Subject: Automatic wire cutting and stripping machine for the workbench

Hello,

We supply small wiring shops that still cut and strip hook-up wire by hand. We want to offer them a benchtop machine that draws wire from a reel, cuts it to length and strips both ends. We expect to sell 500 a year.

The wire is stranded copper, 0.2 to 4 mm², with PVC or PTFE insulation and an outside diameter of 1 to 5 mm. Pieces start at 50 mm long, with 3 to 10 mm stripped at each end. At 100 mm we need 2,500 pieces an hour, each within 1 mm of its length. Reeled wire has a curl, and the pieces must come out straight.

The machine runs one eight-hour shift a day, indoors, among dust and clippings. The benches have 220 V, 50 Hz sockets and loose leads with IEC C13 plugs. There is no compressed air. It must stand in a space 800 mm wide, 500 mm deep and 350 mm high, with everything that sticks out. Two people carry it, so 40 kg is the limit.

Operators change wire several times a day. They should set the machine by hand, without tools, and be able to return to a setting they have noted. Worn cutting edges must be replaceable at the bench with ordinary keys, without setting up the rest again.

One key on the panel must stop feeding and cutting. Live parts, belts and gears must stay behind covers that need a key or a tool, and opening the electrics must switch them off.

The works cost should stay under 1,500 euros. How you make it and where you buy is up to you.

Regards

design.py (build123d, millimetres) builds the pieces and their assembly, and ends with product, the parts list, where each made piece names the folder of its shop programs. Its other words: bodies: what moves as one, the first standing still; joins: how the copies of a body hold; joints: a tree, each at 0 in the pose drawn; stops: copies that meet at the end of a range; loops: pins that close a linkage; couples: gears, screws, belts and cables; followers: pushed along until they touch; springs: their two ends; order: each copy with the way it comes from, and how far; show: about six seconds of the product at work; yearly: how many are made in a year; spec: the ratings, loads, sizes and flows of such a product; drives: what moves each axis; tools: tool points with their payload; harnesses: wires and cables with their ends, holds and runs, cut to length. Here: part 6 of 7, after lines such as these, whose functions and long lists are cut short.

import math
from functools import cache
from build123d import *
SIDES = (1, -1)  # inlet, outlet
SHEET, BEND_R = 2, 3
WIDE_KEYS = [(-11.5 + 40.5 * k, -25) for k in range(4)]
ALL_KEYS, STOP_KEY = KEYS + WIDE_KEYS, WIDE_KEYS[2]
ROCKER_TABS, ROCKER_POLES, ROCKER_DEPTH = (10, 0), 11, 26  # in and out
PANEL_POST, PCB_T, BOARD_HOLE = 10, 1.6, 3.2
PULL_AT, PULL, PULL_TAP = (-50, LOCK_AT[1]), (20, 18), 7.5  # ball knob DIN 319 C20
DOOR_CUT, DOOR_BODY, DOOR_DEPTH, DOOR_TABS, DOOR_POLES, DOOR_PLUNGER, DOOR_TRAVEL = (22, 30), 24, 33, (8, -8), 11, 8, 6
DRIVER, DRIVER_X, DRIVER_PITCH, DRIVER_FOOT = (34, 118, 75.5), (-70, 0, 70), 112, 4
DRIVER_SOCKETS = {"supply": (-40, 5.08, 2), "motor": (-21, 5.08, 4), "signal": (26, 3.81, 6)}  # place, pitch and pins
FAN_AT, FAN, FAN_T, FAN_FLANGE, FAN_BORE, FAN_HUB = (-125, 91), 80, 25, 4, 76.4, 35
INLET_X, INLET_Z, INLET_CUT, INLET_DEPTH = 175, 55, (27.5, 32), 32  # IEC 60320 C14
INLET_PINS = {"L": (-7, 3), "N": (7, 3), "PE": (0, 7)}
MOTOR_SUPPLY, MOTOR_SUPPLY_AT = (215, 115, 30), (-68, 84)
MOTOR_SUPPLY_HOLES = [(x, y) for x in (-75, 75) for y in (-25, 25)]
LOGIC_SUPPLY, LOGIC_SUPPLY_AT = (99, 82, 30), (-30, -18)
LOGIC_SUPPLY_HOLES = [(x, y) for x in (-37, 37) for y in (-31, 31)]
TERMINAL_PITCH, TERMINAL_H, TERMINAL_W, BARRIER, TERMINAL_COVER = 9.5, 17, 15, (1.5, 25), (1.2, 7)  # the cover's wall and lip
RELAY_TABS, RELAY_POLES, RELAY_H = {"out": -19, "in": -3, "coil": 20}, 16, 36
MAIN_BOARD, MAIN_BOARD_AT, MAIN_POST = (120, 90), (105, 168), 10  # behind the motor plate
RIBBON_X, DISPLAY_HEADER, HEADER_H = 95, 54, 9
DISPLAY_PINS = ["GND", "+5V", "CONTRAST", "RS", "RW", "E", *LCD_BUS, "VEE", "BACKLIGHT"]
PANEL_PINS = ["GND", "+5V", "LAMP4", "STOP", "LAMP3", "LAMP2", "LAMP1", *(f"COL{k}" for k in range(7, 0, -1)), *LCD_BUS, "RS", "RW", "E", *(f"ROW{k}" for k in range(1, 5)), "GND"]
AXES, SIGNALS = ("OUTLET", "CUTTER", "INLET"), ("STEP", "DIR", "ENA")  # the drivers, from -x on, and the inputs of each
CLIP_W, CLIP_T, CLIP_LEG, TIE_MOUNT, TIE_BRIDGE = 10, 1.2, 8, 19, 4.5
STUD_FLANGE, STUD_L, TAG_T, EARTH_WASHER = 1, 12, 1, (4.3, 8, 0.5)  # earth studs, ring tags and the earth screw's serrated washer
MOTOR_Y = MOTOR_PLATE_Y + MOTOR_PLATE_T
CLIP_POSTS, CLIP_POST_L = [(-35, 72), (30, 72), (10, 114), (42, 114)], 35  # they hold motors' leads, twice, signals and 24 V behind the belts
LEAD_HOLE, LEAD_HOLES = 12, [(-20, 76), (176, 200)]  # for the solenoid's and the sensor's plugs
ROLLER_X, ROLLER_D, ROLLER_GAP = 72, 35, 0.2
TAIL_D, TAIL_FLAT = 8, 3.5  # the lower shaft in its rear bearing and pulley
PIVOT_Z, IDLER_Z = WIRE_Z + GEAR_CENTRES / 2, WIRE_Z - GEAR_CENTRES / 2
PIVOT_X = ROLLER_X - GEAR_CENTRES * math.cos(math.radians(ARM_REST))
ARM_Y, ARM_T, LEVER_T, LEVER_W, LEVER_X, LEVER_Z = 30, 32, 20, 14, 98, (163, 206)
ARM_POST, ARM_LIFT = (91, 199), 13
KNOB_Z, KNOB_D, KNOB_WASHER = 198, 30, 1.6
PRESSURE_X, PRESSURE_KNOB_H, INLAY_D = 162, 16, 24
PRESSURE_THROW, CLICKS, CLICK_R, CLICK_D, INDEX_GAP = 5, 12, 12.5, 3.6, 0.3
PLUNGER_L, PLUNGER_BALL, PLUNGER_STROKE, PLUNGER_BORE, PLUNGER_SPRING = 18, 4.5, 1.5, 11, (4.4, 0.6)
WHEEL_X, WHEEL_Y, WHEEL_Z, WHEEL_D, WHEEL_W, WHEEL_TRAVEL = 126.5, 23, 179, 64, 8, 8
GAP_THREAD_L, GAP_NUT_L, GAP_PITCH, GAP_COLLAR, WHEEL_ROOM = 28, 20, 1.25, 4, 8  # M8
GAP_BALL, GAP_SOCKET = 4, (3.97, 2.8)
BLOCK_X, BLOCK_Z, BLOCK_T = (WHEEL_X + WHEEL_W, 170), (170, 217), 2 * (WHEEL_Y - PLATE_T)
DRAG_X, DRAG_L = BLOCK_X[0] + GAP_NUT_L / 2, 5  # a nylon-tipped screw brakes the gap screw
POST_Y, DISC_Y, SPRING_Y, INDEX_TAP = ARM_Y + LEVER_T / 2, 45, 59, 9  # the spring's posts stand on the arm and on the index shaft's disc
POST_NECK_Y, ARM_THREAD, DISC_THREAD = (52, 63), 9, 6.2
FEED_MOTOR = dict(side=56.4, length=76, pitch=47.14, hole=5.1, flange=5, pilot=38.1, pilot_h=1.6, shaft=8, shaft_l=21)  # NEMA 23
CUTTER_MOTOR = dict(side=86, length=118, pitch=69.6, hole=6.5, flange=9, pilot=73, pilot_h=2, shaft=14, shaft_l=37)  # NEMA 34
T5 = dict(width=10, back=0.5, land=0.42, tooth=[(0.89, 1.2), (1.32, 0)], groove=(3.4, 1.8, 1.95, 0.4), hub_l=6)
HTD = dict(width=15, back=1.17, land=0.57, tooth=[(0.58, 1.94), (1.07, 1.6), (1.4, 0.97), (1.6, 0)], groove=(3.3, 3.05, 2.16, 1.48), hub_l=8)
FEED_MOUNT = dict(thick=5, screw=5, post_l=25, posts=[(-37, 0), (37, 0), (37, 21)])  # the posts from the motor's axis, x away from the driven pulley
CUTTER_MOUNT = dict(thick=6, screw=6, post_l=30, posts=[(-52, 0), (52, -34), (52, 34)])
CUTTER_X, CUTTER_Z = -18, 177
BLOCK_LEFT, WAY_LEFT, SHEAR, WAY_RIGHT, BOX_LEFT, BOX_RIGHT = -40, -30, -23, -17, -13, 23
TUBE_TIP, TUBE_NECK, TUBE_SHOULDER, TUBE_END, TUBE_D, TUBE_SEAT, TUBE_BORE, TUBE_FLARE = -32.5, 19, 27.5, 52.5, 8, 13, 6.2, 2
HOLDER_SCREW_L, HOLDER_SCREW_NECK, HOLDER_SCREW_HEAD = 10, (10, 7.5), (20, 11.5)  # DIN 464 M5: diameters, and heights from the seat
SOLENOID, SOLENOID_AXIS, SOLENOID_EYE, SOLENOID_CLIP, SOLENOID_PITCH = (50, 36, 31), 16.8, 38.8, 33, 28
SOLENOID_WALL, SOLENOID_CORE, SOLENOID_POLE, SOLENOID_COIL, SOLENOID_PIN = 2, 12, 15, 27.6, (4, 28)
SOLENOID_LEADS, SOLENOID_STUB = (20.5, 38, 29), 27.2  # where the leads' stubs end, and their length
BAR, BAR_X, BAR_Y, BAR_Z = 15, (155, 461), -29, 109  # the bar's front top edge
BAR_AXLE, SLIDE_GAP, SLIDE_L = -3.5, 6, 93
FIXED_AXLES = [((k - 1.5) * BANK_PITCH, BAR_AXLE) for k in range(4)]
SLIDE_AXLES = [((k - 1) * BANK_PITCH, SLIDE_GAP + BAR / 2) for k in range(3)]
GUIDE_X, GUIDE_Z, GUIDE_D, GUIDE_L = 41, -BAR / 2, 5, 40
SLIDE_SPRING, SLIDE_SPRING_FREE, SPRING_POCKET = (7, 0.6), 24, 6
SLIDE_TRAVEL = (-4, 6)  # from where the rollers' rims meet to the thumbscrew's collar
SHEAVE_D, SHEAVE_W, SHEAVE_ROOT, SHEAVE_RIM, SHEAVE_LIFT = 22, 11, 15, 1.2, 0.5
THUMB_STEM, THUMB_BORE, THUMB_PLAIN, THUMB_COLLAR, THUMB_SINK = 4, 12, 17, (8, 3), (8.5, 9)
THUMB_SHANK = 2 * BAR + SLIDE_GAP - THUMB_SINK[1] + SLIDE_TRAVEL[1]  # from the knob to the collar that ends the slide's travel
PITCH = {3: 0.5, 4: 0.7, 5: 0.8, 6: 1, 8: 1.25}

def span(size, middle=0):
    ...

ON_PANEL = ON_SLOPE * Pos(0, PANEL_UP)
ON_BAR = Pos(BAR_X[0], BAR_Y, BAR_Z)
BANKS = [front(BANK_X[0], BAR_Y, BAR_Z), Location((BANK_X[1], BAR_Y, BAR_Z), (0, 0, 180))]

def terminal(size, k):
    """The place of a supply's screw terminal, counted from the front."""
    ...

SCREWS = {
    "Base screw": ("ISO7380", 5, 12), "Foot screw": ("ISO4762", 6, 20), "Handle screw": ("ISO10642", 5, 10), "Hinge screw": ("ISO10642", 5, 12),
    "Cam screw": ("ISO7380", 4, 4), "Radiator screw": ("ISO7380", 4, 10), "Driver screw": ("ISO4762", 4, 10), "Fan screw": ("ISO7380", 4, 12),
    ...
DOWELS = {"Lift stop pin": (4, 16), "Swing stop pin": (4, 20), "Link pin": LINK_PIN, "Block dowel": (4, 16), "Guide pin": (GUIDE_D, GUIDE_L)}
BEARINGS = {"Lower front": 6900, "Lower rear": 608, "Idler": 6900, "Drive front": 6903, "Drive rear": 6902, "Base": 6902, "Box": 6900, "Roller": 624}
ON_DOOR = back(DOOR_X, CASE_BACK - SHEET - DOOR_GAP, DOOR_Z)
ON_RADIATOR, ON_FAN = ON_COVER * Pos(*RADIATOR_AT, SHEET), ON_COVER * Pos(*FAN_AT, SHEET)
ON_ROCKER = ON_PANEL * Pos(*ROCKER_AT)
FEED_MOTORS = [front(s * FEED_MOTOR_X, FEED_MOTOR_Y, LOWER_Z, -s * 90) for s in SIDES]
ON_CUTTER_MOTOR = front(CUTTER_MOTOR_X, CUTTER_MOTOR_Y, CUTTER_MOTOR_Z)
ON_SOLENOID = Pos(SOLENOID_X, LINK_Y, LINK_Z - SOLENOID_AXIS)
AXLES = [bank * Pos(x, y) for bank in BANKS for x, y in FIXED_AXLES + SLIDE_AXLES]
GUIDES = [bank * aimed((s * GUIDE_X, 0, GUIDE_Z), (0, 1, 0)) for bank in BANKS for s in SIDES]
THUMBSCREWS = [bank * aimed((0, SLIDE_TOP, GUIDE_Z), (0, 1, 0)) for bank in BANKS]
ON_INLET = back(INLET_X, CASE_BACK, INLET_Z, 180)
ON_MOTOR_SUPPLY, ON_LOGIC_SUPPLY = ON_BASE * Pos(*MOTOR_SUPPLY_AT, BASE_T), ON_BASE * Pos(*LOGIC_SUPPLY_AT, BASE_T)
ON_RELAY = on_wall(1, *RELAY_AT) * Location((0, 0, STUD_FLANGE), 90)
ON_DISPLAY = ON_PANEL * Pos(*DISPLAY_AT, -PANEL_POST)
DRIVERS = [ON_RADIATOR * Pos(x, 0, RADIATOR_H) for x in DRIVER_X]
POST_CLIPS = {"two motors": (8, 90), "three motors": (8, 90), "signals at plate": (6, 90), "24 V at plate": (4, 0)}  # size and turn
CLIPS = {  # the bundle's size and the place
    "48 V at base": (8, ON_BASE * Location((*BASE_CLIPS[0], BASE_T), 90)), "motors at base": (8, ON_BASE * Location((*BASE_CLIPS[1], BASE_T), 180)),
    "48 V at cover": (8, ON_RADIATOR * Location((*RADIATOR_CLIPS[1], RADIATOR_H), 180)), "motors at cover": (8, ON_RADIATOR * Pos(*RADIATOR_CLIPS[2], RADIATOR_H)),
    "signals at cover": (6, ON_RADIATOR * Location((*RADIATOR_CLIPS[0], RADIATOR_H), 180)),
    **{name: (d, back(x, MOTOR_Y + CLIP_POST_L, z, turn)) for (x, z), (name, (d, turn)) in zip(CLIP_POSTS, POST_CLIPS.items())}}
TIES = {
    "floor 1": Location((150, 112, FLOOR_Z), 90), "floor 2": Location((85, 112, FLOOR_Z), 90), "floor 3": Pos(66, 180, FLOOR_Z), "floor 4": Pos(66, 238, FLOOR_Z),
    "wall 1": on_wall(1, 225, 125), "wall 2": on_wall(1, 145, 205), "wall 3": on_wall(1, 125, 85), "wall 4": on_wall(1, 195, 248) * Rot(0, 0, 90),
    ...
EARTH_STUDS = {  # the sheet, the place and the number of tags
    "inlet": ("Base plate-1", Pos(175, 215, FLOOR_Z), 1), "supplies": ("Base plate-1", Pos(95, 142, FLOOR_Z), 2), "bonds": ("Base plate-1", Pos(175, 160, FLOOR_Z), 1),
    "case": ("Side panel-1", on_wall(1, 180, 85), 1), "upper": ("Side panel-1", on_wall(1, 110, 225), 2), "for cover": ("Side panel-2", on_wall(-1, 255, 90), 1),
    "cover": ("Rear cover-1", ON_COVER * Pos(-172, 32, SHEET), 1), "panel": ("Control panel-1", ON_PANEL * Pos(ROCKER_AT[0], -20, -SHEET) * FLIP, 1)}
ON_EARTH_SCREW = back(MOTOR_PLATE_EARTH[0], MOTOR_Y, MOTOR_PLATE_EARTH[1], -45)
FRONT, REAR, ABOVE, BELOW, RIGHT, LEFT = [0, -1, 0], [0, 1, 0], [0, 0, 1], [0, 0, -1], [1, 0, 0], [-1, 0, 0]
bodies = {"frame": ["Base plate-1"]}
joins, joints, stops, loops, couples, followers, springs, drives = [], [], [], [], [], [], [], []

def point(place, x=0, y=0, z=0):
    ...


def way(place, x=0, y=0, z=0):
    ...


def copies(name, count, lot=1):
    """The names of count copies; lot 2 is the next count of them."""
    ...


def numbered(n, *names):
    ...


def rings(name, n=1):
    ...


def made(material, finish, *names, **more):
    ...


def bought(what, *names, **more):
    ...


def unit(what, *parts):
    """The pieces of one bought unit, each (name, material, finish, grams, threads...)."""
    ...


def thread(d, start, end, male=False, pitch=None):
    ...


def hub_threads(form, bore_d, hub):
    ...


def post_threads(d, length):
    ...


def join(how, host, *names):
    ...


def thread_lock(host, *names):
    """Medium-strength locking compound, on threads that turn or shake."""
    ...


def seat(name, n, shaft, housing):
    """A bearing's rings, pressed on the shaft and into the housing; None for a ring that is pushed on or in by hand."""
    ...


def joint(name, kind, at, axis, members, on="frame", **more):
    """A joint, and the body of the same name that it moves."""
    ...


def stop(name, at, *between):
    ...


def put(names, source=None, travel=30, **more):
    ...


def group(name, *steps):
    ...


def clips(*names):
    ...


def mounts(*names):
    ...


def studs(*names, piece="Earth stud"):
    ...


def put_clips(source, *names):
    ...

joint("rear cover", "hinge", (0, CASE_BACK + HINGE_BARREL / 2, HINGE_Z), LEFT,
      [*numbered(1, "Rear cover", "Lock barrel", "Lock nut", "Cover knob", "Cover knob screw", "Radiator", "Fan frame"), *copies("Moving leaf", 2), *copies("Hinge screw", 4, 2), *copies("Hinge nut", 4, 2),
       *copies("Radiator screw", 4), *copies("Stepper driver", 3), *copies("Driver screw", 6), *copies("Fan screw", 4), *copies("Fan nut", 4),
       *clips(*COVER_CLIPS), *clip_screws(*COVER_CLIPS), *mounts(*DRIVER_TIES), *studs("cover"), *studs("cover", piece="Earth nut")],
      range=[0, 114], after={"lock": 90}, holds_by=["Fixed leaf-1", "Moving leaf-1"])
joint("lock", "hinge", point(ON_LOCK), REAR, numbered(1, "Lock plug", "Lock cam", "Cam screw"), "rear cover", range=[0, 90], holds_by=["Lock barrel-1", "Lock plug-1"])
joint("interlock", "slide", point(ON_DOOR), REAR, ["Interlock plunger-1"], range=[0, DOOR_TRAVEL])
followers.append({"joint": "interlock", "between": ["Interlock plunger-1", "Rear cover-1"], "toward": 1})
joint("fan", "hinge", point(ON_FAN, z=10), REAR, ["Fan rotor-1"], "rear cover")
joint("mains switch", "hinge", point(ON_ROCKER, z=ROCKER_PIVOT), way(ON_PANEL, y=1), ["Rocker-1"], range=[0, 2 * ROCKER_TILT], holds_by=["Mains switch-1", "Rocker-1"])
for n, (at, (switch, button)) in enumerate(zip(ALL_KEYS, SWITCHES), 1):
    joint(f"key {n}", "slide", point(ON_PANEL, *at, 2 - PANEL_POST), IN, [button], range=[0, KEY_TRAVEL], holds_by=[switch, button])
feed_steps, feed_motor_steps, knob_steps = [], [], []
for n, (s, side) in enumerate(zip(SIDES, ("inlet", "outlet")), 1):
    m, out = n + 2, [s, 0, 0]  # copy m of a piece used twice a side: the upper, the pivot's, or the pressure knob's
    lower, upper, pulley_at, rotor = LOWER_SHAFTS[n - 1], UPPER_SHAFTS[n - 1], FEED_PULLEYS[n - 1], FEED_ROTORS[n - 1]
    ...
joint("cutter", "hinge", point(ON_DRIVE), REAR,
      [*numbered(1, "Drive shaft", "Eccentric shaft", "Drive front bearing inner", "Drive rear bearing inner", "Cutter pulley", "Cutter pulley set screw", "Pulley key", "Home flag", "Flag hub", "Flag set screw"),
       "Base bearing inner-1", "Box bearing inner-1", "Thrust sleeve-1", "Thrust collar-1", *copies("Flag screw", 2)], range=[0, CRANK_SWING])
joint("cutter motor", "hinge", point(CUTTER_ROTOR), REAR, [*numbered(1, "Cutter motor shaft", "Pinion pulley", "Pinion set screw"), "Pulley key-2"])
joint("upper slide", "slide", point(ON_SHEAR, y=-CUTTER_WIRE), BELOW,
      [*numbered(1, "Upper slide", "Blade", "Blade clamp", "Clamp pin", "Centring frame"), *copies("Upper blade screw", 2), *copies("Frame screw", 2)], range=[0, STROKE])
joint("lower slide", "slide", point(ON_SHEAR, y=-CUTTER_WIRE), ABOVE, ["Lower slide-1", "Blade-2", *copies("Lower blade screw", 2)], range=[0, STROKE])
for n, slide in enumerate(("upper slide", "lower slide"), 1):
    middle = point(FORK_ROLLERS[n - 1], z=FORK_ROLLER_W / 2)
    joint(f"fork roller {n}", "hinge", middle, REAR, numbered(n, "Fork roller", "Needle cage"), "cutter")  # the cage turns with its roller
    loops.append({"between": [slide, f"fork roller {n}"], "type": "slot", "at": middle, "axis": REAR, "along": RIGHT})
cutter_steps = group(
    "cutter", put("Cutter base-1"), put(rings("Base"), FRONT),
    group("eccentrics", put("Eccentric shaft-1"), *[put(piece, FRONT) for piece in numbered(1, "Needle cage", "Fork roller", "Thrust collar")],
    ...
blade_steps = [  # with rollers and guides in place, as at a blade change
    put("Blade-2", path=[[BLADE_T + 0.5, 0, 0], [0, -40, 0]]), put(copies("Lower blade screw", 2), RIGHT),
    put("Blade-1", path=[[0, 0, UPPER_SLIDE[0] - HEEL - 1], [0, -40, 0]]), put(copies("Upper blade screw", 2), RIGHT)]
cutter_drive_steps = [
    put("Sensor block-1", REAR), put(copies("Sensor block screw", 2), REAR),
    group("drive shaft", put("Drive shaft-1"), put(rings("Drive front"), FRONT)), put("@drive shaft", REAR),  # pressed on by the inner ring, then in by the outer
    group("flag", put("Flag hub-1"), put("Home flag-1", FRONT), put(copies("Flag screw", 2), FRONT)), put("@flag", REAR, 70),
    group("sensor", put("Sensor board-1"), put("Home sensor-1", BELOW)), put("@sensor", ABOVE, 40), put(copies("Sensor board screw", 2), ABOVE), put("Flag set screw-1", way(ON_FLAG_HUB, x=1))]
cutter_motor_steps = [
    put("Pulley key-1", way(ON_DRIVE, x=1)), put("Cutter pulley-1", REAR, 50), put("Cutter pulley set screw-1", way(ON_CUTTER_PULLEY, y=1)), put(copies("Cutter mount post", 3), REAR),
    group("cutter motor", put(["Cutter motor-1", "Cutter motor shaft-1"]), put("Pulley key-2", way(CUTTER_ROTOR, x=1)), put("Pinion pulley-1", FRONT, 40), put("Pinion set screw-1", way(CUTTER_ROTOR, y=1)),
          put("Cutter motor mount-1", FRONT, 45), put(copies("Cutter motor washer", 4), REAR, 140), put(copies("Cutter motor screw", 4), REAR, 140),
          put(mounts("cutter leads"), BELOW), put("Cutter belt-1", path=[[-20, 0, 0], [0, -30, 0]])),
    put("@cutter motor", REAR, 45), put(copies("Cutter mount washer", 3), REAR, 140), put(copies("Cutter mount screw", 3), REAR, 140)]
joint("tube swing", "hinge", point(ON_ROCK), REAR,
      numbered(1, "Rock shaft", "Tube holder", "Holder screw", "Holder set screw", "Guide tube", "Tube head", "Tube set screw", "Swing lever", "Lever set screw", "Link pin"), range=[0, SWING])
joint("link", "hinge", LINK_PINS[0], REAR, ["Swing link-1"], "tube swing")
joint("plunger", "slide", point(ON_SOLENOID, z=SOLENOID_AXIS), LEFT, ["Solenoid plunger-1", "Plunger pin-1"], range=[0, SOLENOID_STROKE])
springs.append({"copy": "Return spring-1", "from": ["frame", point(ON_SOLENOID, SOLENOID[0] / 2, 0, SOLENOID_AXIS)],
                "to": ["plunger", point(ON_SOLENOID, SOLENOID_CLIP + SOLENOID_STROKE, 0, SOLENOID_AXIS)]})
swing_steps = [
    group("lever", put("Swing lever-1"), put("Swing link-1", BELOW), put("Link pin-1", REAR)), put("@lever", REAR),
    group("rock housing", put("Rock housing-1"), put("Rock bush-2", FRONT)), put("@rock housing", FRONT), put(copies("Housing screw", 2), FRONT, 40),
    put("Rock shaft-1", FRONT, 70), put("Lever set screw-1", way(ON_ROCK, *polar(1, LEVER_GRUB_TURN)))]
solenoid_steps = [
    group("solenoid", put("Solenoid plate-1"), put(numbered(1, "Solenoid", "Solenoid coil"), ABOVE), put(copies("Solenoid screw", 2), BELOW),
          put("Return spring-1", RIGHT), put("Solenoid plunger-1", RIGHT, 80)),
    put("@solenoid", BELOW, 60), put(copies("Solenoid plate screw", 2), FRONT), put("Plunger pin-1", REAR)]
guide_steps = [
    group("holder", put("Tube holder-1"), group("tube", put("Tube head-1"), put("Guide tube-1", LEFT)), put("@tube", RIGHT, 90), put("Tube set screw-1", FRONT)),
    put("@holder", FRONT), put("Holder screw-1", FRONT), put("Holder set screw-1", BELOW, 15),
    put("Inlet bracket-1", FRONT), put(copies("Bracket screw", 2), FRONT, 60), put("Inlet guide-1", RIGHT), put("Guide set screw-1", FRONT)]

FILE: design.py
mechanism_steps = group(
    "mechanism", put("Mechanism plate-1"), put([*copies("Knob bush", 4), "Rock bush-1", *copies("Lift stop pin", 2), *copies("Swing stop pin", 2)], REAR), put(copies("Stop pad", 2), REAR),
    put("Pilot ring-1", FRONT),
    *swing_steps, *feed_steps, *cutter_drive_steps, put(copies("Pillar", 5), REAR, 100), put(copies("Pillar screw", 5), FRONT),
    put(rings("Lower rear"), REAR), put(rings("Lower rear", 2), REAR), put(rings("Drive rear"), REAR),
    group("motor plate", put("Motor plate-1"), put([*mounts("sensor 1", "sensor 2"), *copies("Lower preload washer", 2), "Drive preload washer-1"], FRONT)),
    put("@motor plate", REAR, 45), put(copies("Motor plate screw", 5), REAR),
    put([*mounts("solenoid 1", "solenoid 2"), "Earth washer-1", *copies("Main board standoff", 6)], REAR), put("Earth screw-1", REAR), *feed_motor_steps, *cutter_motor_steps, *solenoid_steps,
    put(copies("Clip post", 4), REAR), *put_clips(REAR, *POST_CLIPS), put("Main board-1", path=[[0, 4, 0], [0, 0, 6], [0, 130, 0]]), put(copies("Main board screw", 6), REAR),
    put(numbered(1, "Inlet dial plate", "Outlet dial plate", "Rating plate", "Badge"), FRONT), put(copies("Dial rivet", 2), FRONT), put(copies("Knob washer", 4), FRONT),
    put([*copies("Lift knob", 2), *copies("Pressure knob", 2)], FRONT), *knob_steps, put(copies("Knob inlay", 2), FRONT),
    cutter_steps, put("@cutter", FRONT, 60), put(copies("Cutter screw", 2), FRONT, 70), *guide_steps,
    put(copies("Feed roller", 2), FRONT, 60), put(copies("Feed roller", 2, 2), FRONT, 60), put(copies("Roller lock washer", 4), FRONT), put(copies("Roller screw", 4), FRONT), *blade_steps)

# ---- Straightener
join("press", "Straightener bar-1", *copies("Guide pin", 4))
join("glue", "Entry plate-1", "Eyelet-1")
THUMB_TURNS = [-360 * travel / PITCH[5] for travel in SLIDE_TRAVEL[::-1]]
straightener_steps = group("straightener", put("Straightener bar-1"), put("Entry plate-1", RIGHT), put("Entry screw-1", RIGHT), put("Eyelet-1", RIGHT))
for n, (bank, plane) in enumerate(zip(BANKS, ("upright", "level")), 1):
    slide, away, axis = f"{plane} slide", way(bank, y=1), way(bank, z=1)
    joint(slide, "slide", point(bank, 0, SLIDE_GAP + BAR / 2, GUIDE_Z), away, [f"Roller slide-{n}"], range=list(SLIDE_TRAVEL))
    joint(f"{plane} thumbscrew", "screw", point(THUMBSCREWS[n - 1]), way(bank, y=-1), numbered(n, "Thumbscrew", "Thumbscrew knob", "Thumbscrew pin"), pitch=PITCH[5], range=THUMB_TURNS)
    join("press", f"Thumbscrew pin-{n}", *numbered(n, "Thumbscrew", "Thumbscrew knob"))
    stop(f"{plane} thumbscrew", THUMB_TURNS[0], f"Thumbscrew-{n}", "Straightener bar-1")
    followers.append({"joint": slide, "between": numbered(n, "Roller slide", "Thumbscrew knob"), "toward": 1})
    springs += [{"copy": f"Slide spring-{k}", "from": ["frame", point(GUIDES[k - 1], z=-SPRING_POCKET)], "to": [slide, point(GUIDES[k - 1], z=SLIDE_GAP)]} for k in (2 * n - 1, 2 * n)]
    straightener_steps["steps"] += [put(copies("Guide pin", 2, n), away), put(copies("Slide spring", 2, n), away, 40), put(f"Roller slide-{n}", away), put(f"Thumbscrew-{n}", way(bank, y=-1), 50),
                                    put(f"Thumbscrew knob-{n}", away), put(f"Thumbscrew pin-{n}", axis), put(copies("Roller spacer", 7, n), axis)]
    for place, k in enumerate(range(7 * n - 6, 7 * n + 1)):
        carrier = "frame" if place < len(FIXED_AXLES) else slide
        seat("Roller", k, None, f"Grooved roller-{k}")
        thread_lock("Straightener bar-1" if carrier == "frame" else f"Roller slide-{n}", f"Axle screw-{k}")
        bodies[carrier] += numbered(k, "Roller spacer", "Roller bearing inner", "Roller cap", "Axle screw")
        joint(f"roller {k}", "hinge", point(AXLES[k - 1], z=SHEAVE_LIFT + SHEAVE_W / 2), axis, numbered(k, "Grooved roller", "Roller bearing outer"), carrier)
        straightener_steps["steps"] += [group(f"roller {k}", put(f"Grooved roller-{k}"), put(rings("Roller", k), axis)), put(f"@roller {k}", axis)]
    straightener_steps["steps"] += [put(copies("Roller cap", 7, n), axis), put(copies("Axle screw", 7, n), axis)]


# ---- Wiring
SPADE = "spade 6.3 fully insulated"  # its nylon shroud covers the tab, so that no live metal is bare behind the open cover


def board_end(board, ref, **more):
    return {"board": f"{board} board-1", "ref": ref, **more}


def unit_end(copy, by, place, at, out, row, **more):
    """at, out and row are in the unit's own frame."""
    return {"on": copy, "by": by, "at": point(place, *at), "out": way(place, *out), "row": way(place, *row), **more}


def supply_end(supply, first, count=1):
    place, size = (ON_MOTOR_SUPPLY, MOTOR_SUPPLY) if supply == "Motor" else (ON_LOGIC_SUPPLY, LOGIC_SUPPLY)
    return unit_end(f"{supply} supply-1", "fork M3.5", place, (*terminal(size, first + (count - 1) / 2), TERMINAL_H), RIGHT, REAR, pitch=TERMINAL_PITCH)


def driver_end(k, socket):
    y, pitch, pins = DRIVER_SOCKETS[socket]
    return unit_end(f"Stepper driver-{k + 1}", f"pluggable {pitch} {pins}", DRIVERS[k], (0, y, DRIVER[2]), ABOVE, REAR, keyed="marked sleeves")


def rocker_end(x):
    return unit_end("Mains switch-1", SPADE, ON_ROCKER, (x, 0, -ROCKER_DEPTH), BELOW, REAR, pitch=ROCKER_POLES)


def interlock_end(y):
    return unit_end("Interlock switch-1", SPADE, ON_DOOR, (0, y, -DOOR_DEPTH), BELOW, RIGHT, pitch=DOOR_POLES)


def relay_end(tabs):
    return unit_end("Stop relay-1", SPADE, ON_RELAY, (RELAY_TABS[tabs], 0, RELAY_H), ABOVE, REAR, pitch=RELAY_POLES)


def motor_end(copy, place, motor):
    return unit_end(copy, "lead", place, (0, -motor["side"] / 2 - 2, -0.9 * motor["length"]), FRONT, RIGHT, pitch=2.4)


def stud_end(name, out, tag=0):
    place = EARTH_STUDS[name][1]
    return {"on": studs(name)[0], "by": "ring M4", "at": point(place, z=STUD_FLANGE + tag * TAG_T), "out": out, "row": way(place, z=1)}


def hold(name):
    if name in TIES:
        return {"tie": mounts(name)[0], "at": point(TIES[name], z=TIE_BRIDGE + 2.8), "along": way(TIES[name], y=1)}
    d, place = CLIPS[name]
    return {"by": clips(name)[0], "at": point(place, CLIP_LEG + d / 2, 0, CLIP_T + d / 2), "along": way(place, y=1)}


def harness(name, after, ends, runs, forks=None, **conductors):
    """forks are the loose breakouts, each a point and a direction."""
    passed = [step for run in runs for step in (run["via"] if isinstance(run, dict) else run) if isinstance(step, str)]
    holds = {step: hold(step) for step in passed if step in CLIPS or step in TIES} | {fork: {"at": at, "along": along} for fork, (at, along) in (forks or {}).items()}
    harnesses.append({"name": name, "after": after, "ends": ends, "holds": holds, "runs": runs, **conductors})


def covered(cover, *via):
    return {"via": list(via), "cover": cover}


def ribbon(start, end, nets):
    cores = [[net, str(pin), str(pin), "grey" if pin > 1 else "red", 0.1 if net in ("GND", "+5V", "BACKLIGHT") else 0.01] for pin, net in enumerate(nets, 1)]
    return {"kind": f"ribbon {len(nets)}-way", "from": start, "to": end, "cores": cores}


def bond(name, after, start, end, *run):
    harness(f"{name} earth", after, {"a": start, "b": end}, [["a", *run, "b"]], wires=[["PE", "a.1", "b.1", EARTH_WIRE]])


def phases(start, end):
    """The three motors' leads; start and end give a lead's pin from its axis, its number there and its number in the plug pair."""
    return [[f"{axis}_{phase}", *(place.format(axis=axis, own=pin, shared=4 * k + pin) for place in (start, end)), *((f"1 mm2 {colour}", 5) if axis == "CUTTER" else (f"0.5 mm2 {colour}", 2.8))]
            for k, axis in enumerate(AXES) for pin, (phase, colour) in enumerate(PHASES, 1)]


def mains_pair(stage, start, end):
    """Live and neutral; stage counts the switches that lie before them."""
    return [[f"{net}{stage or ''}", f"{start}.{pin}", f"{end}.{pin}", kind, MAINS_AMPS] for pin, net, kind in POLES]


# Supplies
#   220 V 50 Hz, 300 W: inlet with its 5 A time-lag fuse, the rear cover's two-pole interlock, two-pole rocker, then the logic supply and, through the stop relay, the motor supply
#   earth: from the inlet to a stud of its own on the base, and on to supplies, case, panel, cover and mechanism
#   48 V 7.3 A, motor supply: the three drivers, a pair of 1 mm2 each
#   24 V 2.2 A, logic supply: main board, behind its 2.5 A fuse; the board makes 5 V, behind 0.75 A
# Loads
#   feed motors, 2.8 A rms a phase, and cutter motor, 5 A rms: a driver each, with step, direction and enable from the main board's J3 to J5
#   solenoid, 24 V 1.9 A, chopped to a third after 0.1 s: J6; fan, 24 V 0.1 A: J7; home sensor: J8; stop relay, 24 V 0.07 A: J10
#   keys and lamps: ribbon from J2 to the key board; display: ribbon from there
#   stop key: a closed contact on a core of its own in that ribbon; opened, it clears a latch on the main board, which drops the relay and disables the three drivers and the solenoid
harnesses, EARTH_WIRE, MAINS_AMPS = [], "0.75 mm2 green-yellow", 2.5
POLES = ((1, "L", "0.75 mm2 brown"), (2, "N", "0.75 mm2 blue"))
PHASES = (("A+", "black"), ("A-", "green"), ("B+", "red"), ("B-", "blue"))

# Mains and earth
bond("Inlet", "@case", unit_end("Mains inlet-1", SPADE, ON_INLET, (*INLET_PINS["PE"], -INLET_DEPTH), BELOW, RIGHT), stud_end("inlet", REAR), 65)
harness("Mains to interlock", "@case",
        {"inlet": unit_end("Mains inlet-1", SPADE, ON_INLET, (0, INLET_PINS["L"][1], -INLET_DEPTH), BELOW, RIGHT, pitch=2 * INLET_PINS["N"][0]), "interlock": interlock_end(DOOR_TABS[0])},
        [covered("twisted", "inlet", 102, "wall 1", 135, "interlock")], wires=mains_pair(0, "inlet", "interlock"))
harness("Mains to rocker", "@case", {"interlock": interlock_end(DOOR_TABS[1]), "rocker": rocker_end(ROCKER_TABS[0])},
        [covered("twisted", "interlock", 70, "wall 4", 105, "rocker")], wires=mains_pair(1, "interlock", "rocker"))
harness("Mains to supplies", "@case",
        {"rocker": rocker_end(ROCKER_TABS[1]), "relay in": relay_end("in"), "relay out": relay_end("out"), "logic": supply_end("Logic", 0, 2), "motor": supply_end("Motor", 6, 3), "stud": stud_end("supplies", REAR, 1)},
        [["rocker", 110, "wall 2"], ["wall 2", 95, "relay in"], ["relay in", 120, "wall 3"], ["relay out", 110, "wall 3"], covered("twisted", "wall 3", 85, "floor 1", 68, "floor 2"),
         ["floor 2", 70, "logic"], ["floor 2", 85, "floor 3", 60, "floor 4", 45, "motor"], ["floor 3", 50, "stud"]],
        wires=[*mains_pair(2, "rocker", "relay in"), *mains_pair(2, "relay in", "logic"),
               *[[f"{net}3", f"relay out.{pin}", f"motor.{4 - pin}", kind, MAINS_AMPS] for pin, net, kind in POLES], ["PE", "stud.1", "motor.1", EARTH_WIRE]])
bond("Logic supply", "Logic supply screw-1", supply_end("Logic", 2), stud_end("supplies", LEFT), 75)
bond("Case", "@case", stud_end("bonds", REAR), stud_end("case", BELOW), 75)
bond("Cover", "@cover", stud_end("for cover", BELOW), stud_end("cover", BELOW), 110)
bond("Mechanism", "@mechanism", stud_end("upper", BELOW, 1), unit_end("Earth screw-1", "ring M4", ON_EARTH_SCREW, (0, 0, 0), FRONT, ABOVE), 85)
bond("Panel", "@mechanism", stud_end("upper", FRONT), stud_end("panel", LEFT), 130, [160, 78, 228])

# 48 V, the motors' leads and the drivers' signals each cross the cover's hinge in a loop of their own
harness("48 V", "@case", {"supply": supply_end("Motor", 0, 6), **{axis: driver_end(k, "supply") for k, axis in enumerate(AXES)}},
        [["supply", 55, "48 V at base"], covered("ties", "48 V at base", 205, [120, 245, 50], "48 V at cover", 95, "fork"), *[["fork", length, axis] for length, axis in zip((125, 55, 60), AXES)]],
        {"fork": ([78, 190, 125], FRONT)},
        wires=[[net, f"supply.{first + k}", f"{axis}.{pin}", f"1 mm2 {colour}", 2.4] for k, axis in enumerate(AXES) for net, first, pin, colour in (("+48V", 1, 2, "red"), ("0V", 4, 1, "black"))])
MOTORS = dict(zip(AXES, (("Feed motor-2", FEED_MOTORS[1], FEED_MOTOR), ("Cutter motor-1", ON_CUTTER_MOTOR, CUTTER_MOTOR), ("Feed motor-1", FEED_MOTORS[0], FEED_MOTOR))))
MOTOR_PLUG = {"by": "Mini-Fit 2x6", "at": [135, 152, 48], "row": RIGHT}  # the motors' leads part here when the mechanism is drawn out
harness("Motors", "@mechanism", {**{f"{axis} motor": motor_end(*MOTORS[axis]) for axis in AXES}, "plug": {**MOTOR_PLUG, "out": FRONT, "mates": "Motor extension.socket"}},
        [["OUTLET motor", 125, "two motors"], ["CUTTER motor", 75, "cutter leads", 125, "two motors", 68, "three motors"], ["INLET motor", 150, [10, 170, 88], "three motors"], ["three motors", 135, "plug"]],
        wires=phases("{axis} motor.{own}", "plug.{shared}"))
harness("Motor extension", "@case", {"socket": {**MOTOR_PLUG, "out": REAR, "mates": "Motors.plug"}, **{axis: driver_end(k, "motor") for k, axis in enumerate(AXES)}},
        [["socket", 42, "motors at base"], covered("ties", "motors at base", 210, "motors at cover", 115, "face 3", 72, "face 2"), ["face 3", 55, "INLET"], ["face 2", 60, "CUTTER"], ["face 2", 95, "OUTLET"]],
        wires=phases("socket.{shared}", "{axis}.{own}"))
harness("Signals", "@mechanism",
        {**{f"{axis} port": board_end("Main", f"J{3 + k}", keyed="marked sleeves") for k, axis in enumerate(AXES)}, **{axis: driver_end(k, "signal") for k, axis in enumerate(AXES)},
         "fan port": board_end("Main", "J7"), "fan": unit_end("Fan frame-1", "lead", ON_FAN, (FAN / 2, 0, FAN_T - FAN_FLANGE / 2), RIGHT, REAR, pitch=1.2)},
        [*[[f"{end} port", length, "fork"] for end, length in zip((*AXES, "fan"), (48, 68, 88, 48))], ["fork", 33, "signals at plate"],
         covered("spiral", "signals at plate", 300, [-45, 175, 110], "signals at cover", 145, "top 1", 72, "top 2"), ["signals at cover", 70, "fan"],
         covered("twisted", "top 1", 65, "OUTLET"), covered("twisted", "top 2", 65, "CUTTER"), covered("twisted", "top 2", 100, "INLET")], {"fork": ([38, 150, 135], RIGHT)},
        wires=[*[[net, f"{axis} port.{2 * k + pin}", f"{axis}.{2 * k + pin}", f"AWG26 {colour}", 0.015] for axis in AXES for k, (signal, own) in enumerate(zip(SIGNALS, ("yellow", "white", "grey")))
                 for pin, net, colour in ((1, "+5V", "red"), (2, f"{axis}_{signal}", own))],
               ["VIN", "fan port.1", "fan.1", "AWG26 red", 0.1], ["FAN", "fan port.2", "fan.2", "AWG26 black", 0.1]])

# 24 V for the main board, which makes 5 V, and what hangs on the board
harness("24 V", "@mechanism", {"supply": supply_end("Logic", 3, 2), "board": board_end("Main", "J1")}, [covered("twisted", "supply", 95, "24 V at plate", 130, [100, 155, 135], "board")],
        wires=[["+24V", "supply.2", "board.1", "0.5 mm2 red", 2.2], ["GND", "supply.1", "board.2", "0.5 mm2 black", 2.2]])
harness("Relay coil", "@mechanism", {"board": board_end("Main", "J10"), "coil": relay_end("coil")}, [covered("sleeve", "board", 90, "coil")],
        wires=[["VIN", "board.1", "coil.1", "AWG22 red", 0.07], ["RELAY", "board.2", "coil.2", "AWG22 black", 0.07]])
harness("Solenoid", "Main board-1", {"coil": unit_end("Solenoid coil-1", "lead", ON_SOLENOID, SOLENOID_LEADS, REAR, RIGHT, pitch=2), "board": board_end("Main", "J6")},
        [covered("sleeve", "coil", 85, [LEAD_HOLES[0][0], MOTOR_Y - 5, LEAD_HOLES[0][1] - 2], [-16, 115, 83], "solenoid 1", 72, "solenoid 2"), ["solenoid 2", 58, "board"]],
        wires=[["VIN", "board.1", "coil.1", "AWG24 red", 1.9], ["SOLENOID", "board.2", "coil.2", "AWG24 black", 1.9]])
harness("Home sensor", "Main board-1", {"sensor": board_end("Sensor", "J1"), "board": board_end("Main", "J8")},
        [covered("sleeve", "sensor", 85, "sensor 1", 72, "sensor 2", 108, [LEAD_HOLES[1][0], MOTOR_Y - 5, LEAD_HOLES[1][1]], "board")],
        wires=[[net, f"board.{pin}", f"sensor.{pin}", f"AWG26 {colour}", 0.02] for pin, net, colour in ((1, "+5V", "red"), (2, "HOME", "white"), (3, "GND", "black"))])
harness("Panel ribbon", "@mechanism", {"main": board_end("Main", "J2", exit=ABOVE), "keys": board_end("Key", "J1", exit=way(ON_PANEL, y=1))}, [["main", 130, [RIBBON_X, 150, 250], "keys"]],
        cables=[ribbon("main", "keys", PANEL_PINS)])
harness("Display ribbon", "Display-1",
        {"keys": board_end("Key", "J2", exit=LEFT), "display": unit_end("Display-1", "IDC 20", ON_DISPLAY, (DISPLAY_HEADER, 0, -PCB_T - HEADER_H), BELOW, REAR, exit=RIGHT)}, [["keys", 55, "display"]],
        cables=[ribbon("keys", "display", DISPLAY_PINS)])

# ---- Pieces
WHITE, BROWN, GOLD, BLACK = "#eceff4 paint", "#4a2f2b steel", "#d9a441 aluminium", "#17171a plastic"
BLACK_SCREWS = ("Roller screw", "Bar screw", "Axle screw", "Solenoid plate screw", "Bracket screw", "Housing screw", "Tube set screw", "Guide set screw", "Ear screw", "Frame screw", "Lower blade screw")
STOP_PINS = ("Lift stop pin", "Swing stop pin")
ALUMINIUM, FREE_CUTTING = "aluminium 6061-T6", "free-cutting steel 11SMnPb30"
pieces = {
    **made("steel DC01", WHITE, "Shell", "Side panel", "Tray floor", "Panel ledge", "Interlock bracket", "Runner", "Runner stop", "Rear cover", "Control panel"),
    **made("mild steel S235", WHITE, "Base plate", "Base rail", "Cover stop"),
    **made("aluminium 5052-H32", "#3d9be0 aluminium", "Ruler"),
    **made("aluminium 6063-T6", "aluminium", "Radiator"),
    **made("PC", "#dde3e2 plastic", "Panel film"),
    **made("FR4", "#1d6b3a plastic", "Main board", "Key board", "Sensor board"),
    **made(ALUMINIUM, "#e6d2bc aluminium", "Mechanism plate"),
    **made("mild steel S235", "zinc steel", "Motor plate", "Solenoid plate", "Feed motor mount", "Cutter motor mount"),
    **made(FREE_CUTTING, "zinc steel", "Pillar"),
    **made("aluminium 5052-H32", "#17171a aluminium", "Inlet dial plate", "Outlet dial plate", "Knob inlay", "Warning plate"),
    **made("aluminium 5052-H32", "#262a33 aluminium", "Rating plate"),
    **made("aluminium 5052-H32", "#431614 aluminium", "Badge"),
    **made("steel C45", "#4a4a48 steel", "Feed roller"),
    **made("steel C45", "blackened steel", "Pivot pin", "Idler stud", "Lift crank", "Drive shaft", "Rock shaft", "Pilot ring", "Blade clamp"),
    **made("steel C45", "steel", "Lift pin", "Thrust sleeve", "Thrust collar", "Arm spacer"),
    **made("alloy steel 42CrMo4", "steel", "Roller gear", "Idler gear"),
    **made("steel C45", "blackened steel", "Index shaft", threads=[thread(5, (PRESSURE_THROW, 0, DISC_Y), (PRESSURE_THROW, 0, DISC_Y - INDEX_TAP + 2 * PITCH[5]))]),
    **made("steel C45", "blackened steel", "Spring post", threads=[thread(5, (0, 0, -1.2), (0, 0, -ARM_THREAD), male=True)]),
    **made("steel C45", "blackened steel", "Crank post", threads=[thread(5, (0, 0, -1.2), (0, 0, -DISC_THREAD), male=True)]),
    **made("steel C45", "blackened steel", "Gap screw", threads=[thread(8, (0, 0, WHEEL_W + 3), (0, 0, WHEEL_W + GAP_THREAD_L), male=True)]),
    **made(ALUMINIUM, "#1c1c1e aluminium", "Roller arm", threads=[thread(5, *[(ARM_POST[0] - PIVOT_X, ARM_POST[1] - PIVOT_Z, z) for z in span(LEVER_T)])]),
    **made(ALUMINIUM, "#1c1c1e aluminium", "Control block", threads=[thread(8, *[(BLOCK_X[0] + x - PRESSURE_X, WHEEL_Z - KNOB_Z, 0) for x in (0, GAP_NUT_L)])]),
    **made(ALUMINIUM, "aluminium", "Pressure knob", "Flag hub", "Sensor block", "Tube holder", "Swing lever", "Inlet bracket"),
    **made(ALUMINIUM, GOLD, "Lift knob"),
    **made("brass C360", "brass", "Gap wheel"),
    **made("spring steel", "steel", "Arm spring", "Slide spring", "Return spring", "Wear strip"),
    **made("steel C45", BROWN, "Cutter base", "Cutter block"),
    **made("steel C45", "blackened steel", "Lower shaft", "Upper shaft", "Drive box", "Rock housing", "Inlet guide"),
    **made("mild steel S235", "#4b5262 steel", "Cutter cap"),
    **made("nitriding steel 31CrMoV9", "#413c3a steel", "Upper slide", "Lower slide"),
    **made("case-hardening steel 16MnCr5", "steel", "Eccentric shaft"),
    **made("bearing steel 100Cr6", "steel", "Fork roller"),
    **made("tungsten carbide", "steel", "Blade"),
    **made("stainless steel 304", "stainless steel", "Guide tube", "Tube head"),
    **made("spring steel", "blackened steel", "Centring frame"),
    **made("steel DC01", "blackened steel", "Home flag", "Swing link"),
    **made("mild steel S235", "chrome", "Bar spacer", "Roller slide", "Entry plate"),
    **made("steel C45", "chrome", "Straightener bar", threads=[thread(5, *[point(ON_BAR.inverse() * bank, 0, y, GUIDE_Z) for y in (0, THUMB_SINK[1] - BAR)]) for bank in BANKS]),
    **made("steel C45", "chrome", "Grooved roller"),
    **made(FREE_CUTTING, "chrome", "Roller spacer", "Roller cap", "Thumbscrew knob"),
    **made(FREE_CUTTING, "blackened steel", "Thumbscrew", threads=[thread(5, (0, 0, -THUMB_PLAIN), (0, 0, 1.5 - THUMB_SHANK), male=True)]),

    **{name: {"bought": f"{standard} M{d}x{length}", "finish": "blackened steel" if name in BLACK_SCREWS else "zinc steel"} for name, (standard, d, length) in SCREWS.items()},
    **{name: {"bought": f"ISO2338 {d}x{length}"} for name, (d, length) in DOWELS.items() if name not in STOP_PINS},
    **{name: {"bought": f"hardened dowel pin {d} m6 x {length}, steel, ISO 8734", "material": "hardened steel, 60 HRC", "finish": "steel", "grams": length / 10}
       for name, (d, length) in DOWELS.items() if name in STOP_PINS},
    **{f"{name} bearing {ring}": {"bought": f"BEARING {number}"} for name, number in BEARINGS.items() for ring in ("inner", "outer")},
    **unit("flanged ball bearing F6900-2Z, 10 x 22 x 6, flange 25 x 1.5", ("Arm bearing inner", "bearing steel 100Cr6", "steel", 3), ("Arm bearing outer", "bearing steel 100Cr6", "steel", 8)),
    **bought("needle roller and cage assembly K 20 x 24 x 8", "Needle cage", material="bearing steel 100Cr6", finish="steel", grams=5),
    **bought("sintered bronze bush 5 x 9 x 8", "Lift roller", material="sintered bronze", finish="bronze", grams=2.3),
    **bought("wave spring washer for bearing 608, 21.6 x 17.8 x 0.3, 30 N", "Lower preload washer", material="spring steel", finish="blackened steel", grams=0.28, flexible=True),
    **bought("wave spring washer for bearing 6902, 27.6 x 23.8 x 0.3, 30 N", "Drive preload washer", material="spring steel", finish="blackened steel", grams=0.36, flexible=True),
    **bought(f"BALL {GAP_BALL}", "Gap ball"),
    **bought("slotted spring pin ISO 8752 1.5 x 8, heavy duty, 1.58 kN", "Thumbscrew pin", material="spring steel", finish="blackened steel", grams=0.07, flexible=True),
    **bought("slotted spring pin ISO 8752 2 x 12, heavy duty, 2.82 kN", "Clamp pin", material="spring steel", finish="blackened steel", grams=0.18, flexible=True),
    **bought("slotted spring pin ISO 8752 3 x 14, heavy duty, 6.32 kN", "Drive pin", material="spring steel", finish="blackened steel", grams=0.47, flexible=True),
    **bought("slotted spring pin ISO 8752 4 x 12, heavy duty, 11.24 kN", "Plunger pin", material="spring steel", finish="blackened steel", grams=0.7, flexible=True),
    **unit("knurled thumb screw M5 x 10, high head, DIN 464, steel", ("Holder screw", "steel", "zinc steel", 16, thread(5, (0, 0, 0), (0, 0, -HOLDER_SCREW_L), male=True))),
    **unit("set screw with nylon tip M4 x 5, socket 2", ("Drag screw", "steel", "blackened steel", 0.26, thread(4, (0, 0, 1), (0, 0, DRAG_L), male=True))),
    **bought("serrated lock washer DIN 6798 A 4.3, 8 x 0.5", "Earth washer", material="spring steel", finish="zinc steel", grams=0.1),
    **bought("serrated lock washer DIN 6798 A 5.3, 10 x 0.6", "Feed motor washer", material="spring steel", finish="zinc steel", grams=0.2),
    **bought("serrated lock washer DIN 6798 A 6.4, 11 x 0.7", "Cutter motor washer", material="spring steel", finish="zinc steel", grams=0.3),
    **bought("grooved pin 2 x 4, round head, steel, ISO 8746", "Dial rivet", material="mild steel S235", finish="zinc steel", grams=0.15),
    **bought("CLINCH M5", "Plate nut", "Handle nut", "Hinge nut"),
    **bought("ISO10511 M4", "Fan nut", "Relay nut"),
    **bought("ISO7040 M6", "Foot nut"),
    **unit("brass board pillar M3, 10 high, stud 6", ("Main board standoff", "brass", "brass", 2.2, *post_threads(3, MAIN_POST))),
    **unit("steel hexagon spacer M4, male-female, 35 high, stud 8", ("Clip post", "steel", "zinc steel", 11, *post_threads(4, CLIP_POST_L))),
    **unit("steel hexagon spacer M5, male-female, 25 high, stud 8", ("Feed mount post", "steel", "zinc steel", 10.5, *post_threads(5, FEED_MOUNT["post_l"]))),
    **unit("steel hexagon spacer M6, male-female, 30 high, stud 10", ("Cutter mount post", "steel", "zinc steel", 20, *post_threads(6, CUTTER_MOUNT["post_l"]))),
    **unit("weld stud M4 x 12, ISO 13918 PT, steel 4.8, copper plated",
           *[(name, "mild steel S235", "copper plated steel", 1, thread(4, (0, 0, 2), (0, 0, STUD_L), male=True)) for name in ("Earth stud", "Relay stud")]),
    **unit("serrated flange nut M4, class 8, zinc plated", ("Earth nut", "steel", "zinc steel", 1.5, thread(4, (0, 0, 0), (0, 0, 4.6)))),
    **{f"Cable clip {d}": {"bought": f"nylon P-clip {d} mm, 10 wide, M4, black", "material": "PA6", "finish": BLACK, "grams": 0.7, "flexible": True} for d in (4, 6, 8)},
    **bought("self-adhesive cable tie mount 19 x 19", "Tie mount", material="PA6", finish="white plastic", grams=0.8),
    **bought(f"STANDOFF M3x{PANEL_POST}", "Panel standoff"),
    **bought("shim ring DIN 988 10 x 16 x 1", "Arm washer", material="steel", finish="steel", grams=1),
    **bought("ISO7089 M5", "Feed mount washer"),
    **bought("ISO7089 M6", "Cutter mount washer"),
    **bought("wedge lock washer pair M5, DIN 25201-4, 5.4 x 9 x 1.8, hardened, zinc flake", "Roller lock washer", material="spring steel", finish="zinc steel", grams=0.55),
    **bought("DIN137 M8", "Wave washer"),
    **bought("NYLON M8", "Knob washer"),
    **bought("wrapped composite bush 8 x 10 x 12", "Knob bush", material="steel", finish="steel", grams=2.4),
    **bought("wrapped composite bush 10 x 12 x 12", "Arm bush", "Rock bush", material="steel", finish="steel", grams=3),
    **bought("shaft circlip DIN 471 10 x 1, groove 9.6 x 1.1", "Circlip", material="spring steel", finish="blackened steel", grams=0.4, flexible=True),
    **bought("parallel key DIN6885 A 3 x 3 x 10, steel C45", "Gear key", material="steel C45", finish="steel", grams=0.7),
    **bought("parallel key DIN6885 A 5 x 5 x 20, steel C45", "Pulley key", material="steel C45", finish="steel", grams=3.7),
    **bought("timing belt T5, 10 wide, 230 long, 46 teeth", "Feed belt", material="rubber", finish="black rubber", grams=5, flexible=True),
    **bought("timing belt HTD 5M, 15 wide, 375 long, 75 teeth", "Cutter belt", material="rubber", finish="black rubber", grams=21, flexible=True),
    **bought("rubber foot 38 x 25, screw hole M6, 36 kg", "Foot", material="rubber", finish="black rubber", grams=28),  # a steel washer is moulded in
    **bought("NBR tube 3.5 x 7.5, cut to 12", "Stop pad", material="rubber", finish="black rubber", grams=0.6),
    **bought("flanged ceramic wire eyelet 6.5 x 10 x 10", "Eyelet", material="ceramic Al2O3", finish="#e8c9cc plastic", grams=2),
    **unit("timing pulley T5, 25 teeth, 10 mm belt, no flanges, bore 8", ("Feed pulley", "aluminium", "aluminium", 49, *hub_threads(T5, TAIL_D, 24))),
    **unit("timing pulley T5, 16 teeth, 10 mm belt, bore 8", ("Motor pulley", "aluminium", "aluminium", 19, *hub_threads(T5, 8, 18))),
    **unit("timing pulley HTD 5M, 48 teeth, 15 mm belt, no flanges, bore 15 with keyway", ("Cutter pulley", "aluminium", "aluminium", 240, *hub_threads(HTD, 15, 40))),
    **unit("timing pulley HTD 5M, 20 teeth, 15 mm belt, bore 14 with keyway", ("Pinion pulley", "steel", "steel", 105, *hub_threads(HTD, 14, 25))),
    **unit("hybrid stepper motor NEMA 23, 76 long, D shaft 8, 2.8 A, 1.9 N m", ("Feed motor", "steel", "black paint", 1041), ("Feed motor shaft", "steel", "steel", 16)),
    **unit("hybrid stepper motor NEMA 34, 118 long, keyed shaft 14, 5 A, 8.5 N m", ("Cutter motor", "steel", "black paint", 3630), ("Cutter motor shaft", "steel", "steel", 66)),
    **unit("pull or push solenoid 24 V, 45 W at 25 % duty, frame 50 x 36 x 31, stroke 12", ("Solenoid", "steel", "zinc steel", 76, *[thread(4, (x, 0, 0), (x, 0, SOLENOID_WALL)) for x in span(SOLENOID_PITCH)]),
           ("Solenoid coil", "copper wire", BLACK, 131), ("Solenoid plunger", "steel", "steel", 48)),
    **unit("ball plunger M8 x 18 with thread lock, socket, steel, 15 to 30 N", ("Detent", "steel", "blackened steel", 5.4, thread(8, (0, 0, -PLUNGER_L), (0, 0, 0), male=True)),
           ("Detent ball", "steel", "steel", 0.4), ("Detent spring", "spring steel", "steel", 0.2)),
    **unit("strap handle, steel core, 210 between holes, with end caps", ("Handle strap", "PVC", BLACK, 45), ("Handle cap", "steel", "chrome", 12)),
    **unit("torque hinge 50 x 50, left, 2.5 N m, for M5", ("Fixed leaf", "zinc", "black paint", 71), ("Moving leaf", "zinc", "black paint", 49)),
    **unit("cam lock 16 x 16, quarter turn, for a screw-on cam", ("Lock barrel", "zinc", "chrome", 13, thread(16, (0, 0, 0), (0, 0, -16), male=True, pitch=1)),
           ("Lock plug", "zinc", "chrome", 10, thread(4, (0, 0, -18), (0, 0, -13.5)))),
    **unit("ball knob DIN 319 C20, tapped M5, black", ("Cover knob", "phenolic plastic", BLACK, 5.5, thread(5, (0, 0, 0), (0, 0, PULL_TAP)))),
    **unit("lock cam 30, flat, square 7", ("Lock cam", "steel", "zinc steel", 6.5)),
    **unit("lock nut M16 x 1, 2.5 thick", ("Lock nut", "steel", "zinc steel", 2.2, thread(16, (0, 0, -SHEET), (0, 0, -SHEET - 2.5), pitch=1))),
    **unit("axial fan 80 x 80 x 25 with brushless motor, 24 V 2 W, 64 m3/h", ("Fan frame", "PBT-GF30", BLACK, 44), ("Fan rotor", "PBT-GF30", BLACK, 30)),
    **unit("two-phase stepper driver 20 to 80 V, 7 A peak, 5 A rms, 118 x 75.5 x 34", ("Stepper driver", "aluminium", "black paint", 300)),
    **unit("IEC appliance inlet C14, 10 A, with fuse, snap-in, 2 mm panel", ("Mains inlet", "PA6", BLACK, 17)),
    **unit("enclosed power supply 48 V 350 W, 7.3 A, 215 x 115 x 30", ("Motor supply", "aluminium", "aluminium", 760, *[thread(4, (x, y, 0), (x, y, 4)) for x, y in MOTOR_SUPPLY_HOLES]),
           ("Motor terminal cover", "PC", "clear plastic", 3)),
    **unit("enclosed power supply 24 V 50 W, 2.2 A, 99 x 82 x 30", ("Logic supply", "aluminium", "aluminium", 230, *[thread(3, (x, y, 0), (x, y, 2)) for x, y in LOGIC_SUPPLY_HOLES]),
           ("Logic terminal cover", "PC", "clear plastic", 2)),
    **unit("power relay, flange mount, 2-pole, normally open, 30 A 250 V, coil 24 V 1.7 W, tabs 6.3", ("Stop relay", "PBT-GF30", BLACK, 86)),
    **unit("lit rocker switch with wide bezel 31 x 25, snap-in, 2-pole, 16 A 250 V", ("Mains switch", "PA6", BLACK, 11.2), ("Rocker", "PC", "#a5161c plastic", 3.8)),
    **unit("door interlock switch with sprung plunger, snap-in 30 x 22, 2-pole, normally open, 16 A 250 V", ("Interlock switch", "PA6", BLACK, 14), ("Interlock plunger", "PA6", "white plastic", 1)),
    **unit("graphic LCD module 192 x 64, 5 V, with backlight", ("Display", "steel", "black paint", 70), ("Display glass", "glass", "#5c6070 plastic", 26)),
    **unit("tactile switch 6 x 6 x 10.5, J leads, 1.6 N, 12 V 50 mA", ("Key switch", "PA6", BLACK, 0.2), ("Key button", "PA6", BLACK, 0.1)),
    **unit("tactile switch 6 x 6 x 10.5, normally closed, J leads, 1.6 N, 12 V 50 mA", ("Stop switch", "PA6", BLACK, 0.2), ("Stop button", "PA6", BLACK, 0.1)),
    **unit("indicator LED 3 mm on a 5 mm spacer, 2 V 10 mA", ("Lamp", "PC", "#30382f plastic", 0.2)),
    **unit("slotted optical sensor ITR9608-F, gap 5, 5 V, through-hole", ("Home sensor", "PC", BLACK, 0.8)),
}


def feed(inlet, outlet, seconds):
    """What the inlet pair draws in turns the straightener's rollers."""
    senses = [bank * row for bank in SIDES for row in [1] * len(FIXED_AXLES) + [-1] * len(SLIDE_AXLES)]
    return {"move": {**{f"{side} feed": round(math.degrees(2 * length / ROLLER_D)) for side, length in (("inlet", inlet), ("outlet", outlet))},
                     **{f"roller {k}": sense * round(math.degrees(2 * inlet / SHEAVE_ROOT)) for k, sense in enumerate(senses, 1)}}, "seconds": seconds}


def move(seconds, **values):
    return {"move": {name.replace("_", " "): value for name, value in values.items()}, "seconds": seconds}


def switched_on(*steps):
    """The fan runs all through these steps."""
    return [{**step, "move": {**step["move"], "fan": round(FAN_SHOWN * sum(s["seconds"] for s in steps[:k]))}} for k, step in enumerate(steps, 1)]


SCORE = 80  # of the cutter shaft: the blades stand on the core of a 1.5 mm2 wire
DRAW_BACK = TUBE_TIP - CUTTER_X - SHEAR + 1.5  # from the shear plane to inside the tube's tip
FAN_SHOWN = 720
START_KEY = f"key {ALL_KEYS.index(WIDE_KEYS[1]) + 1}"
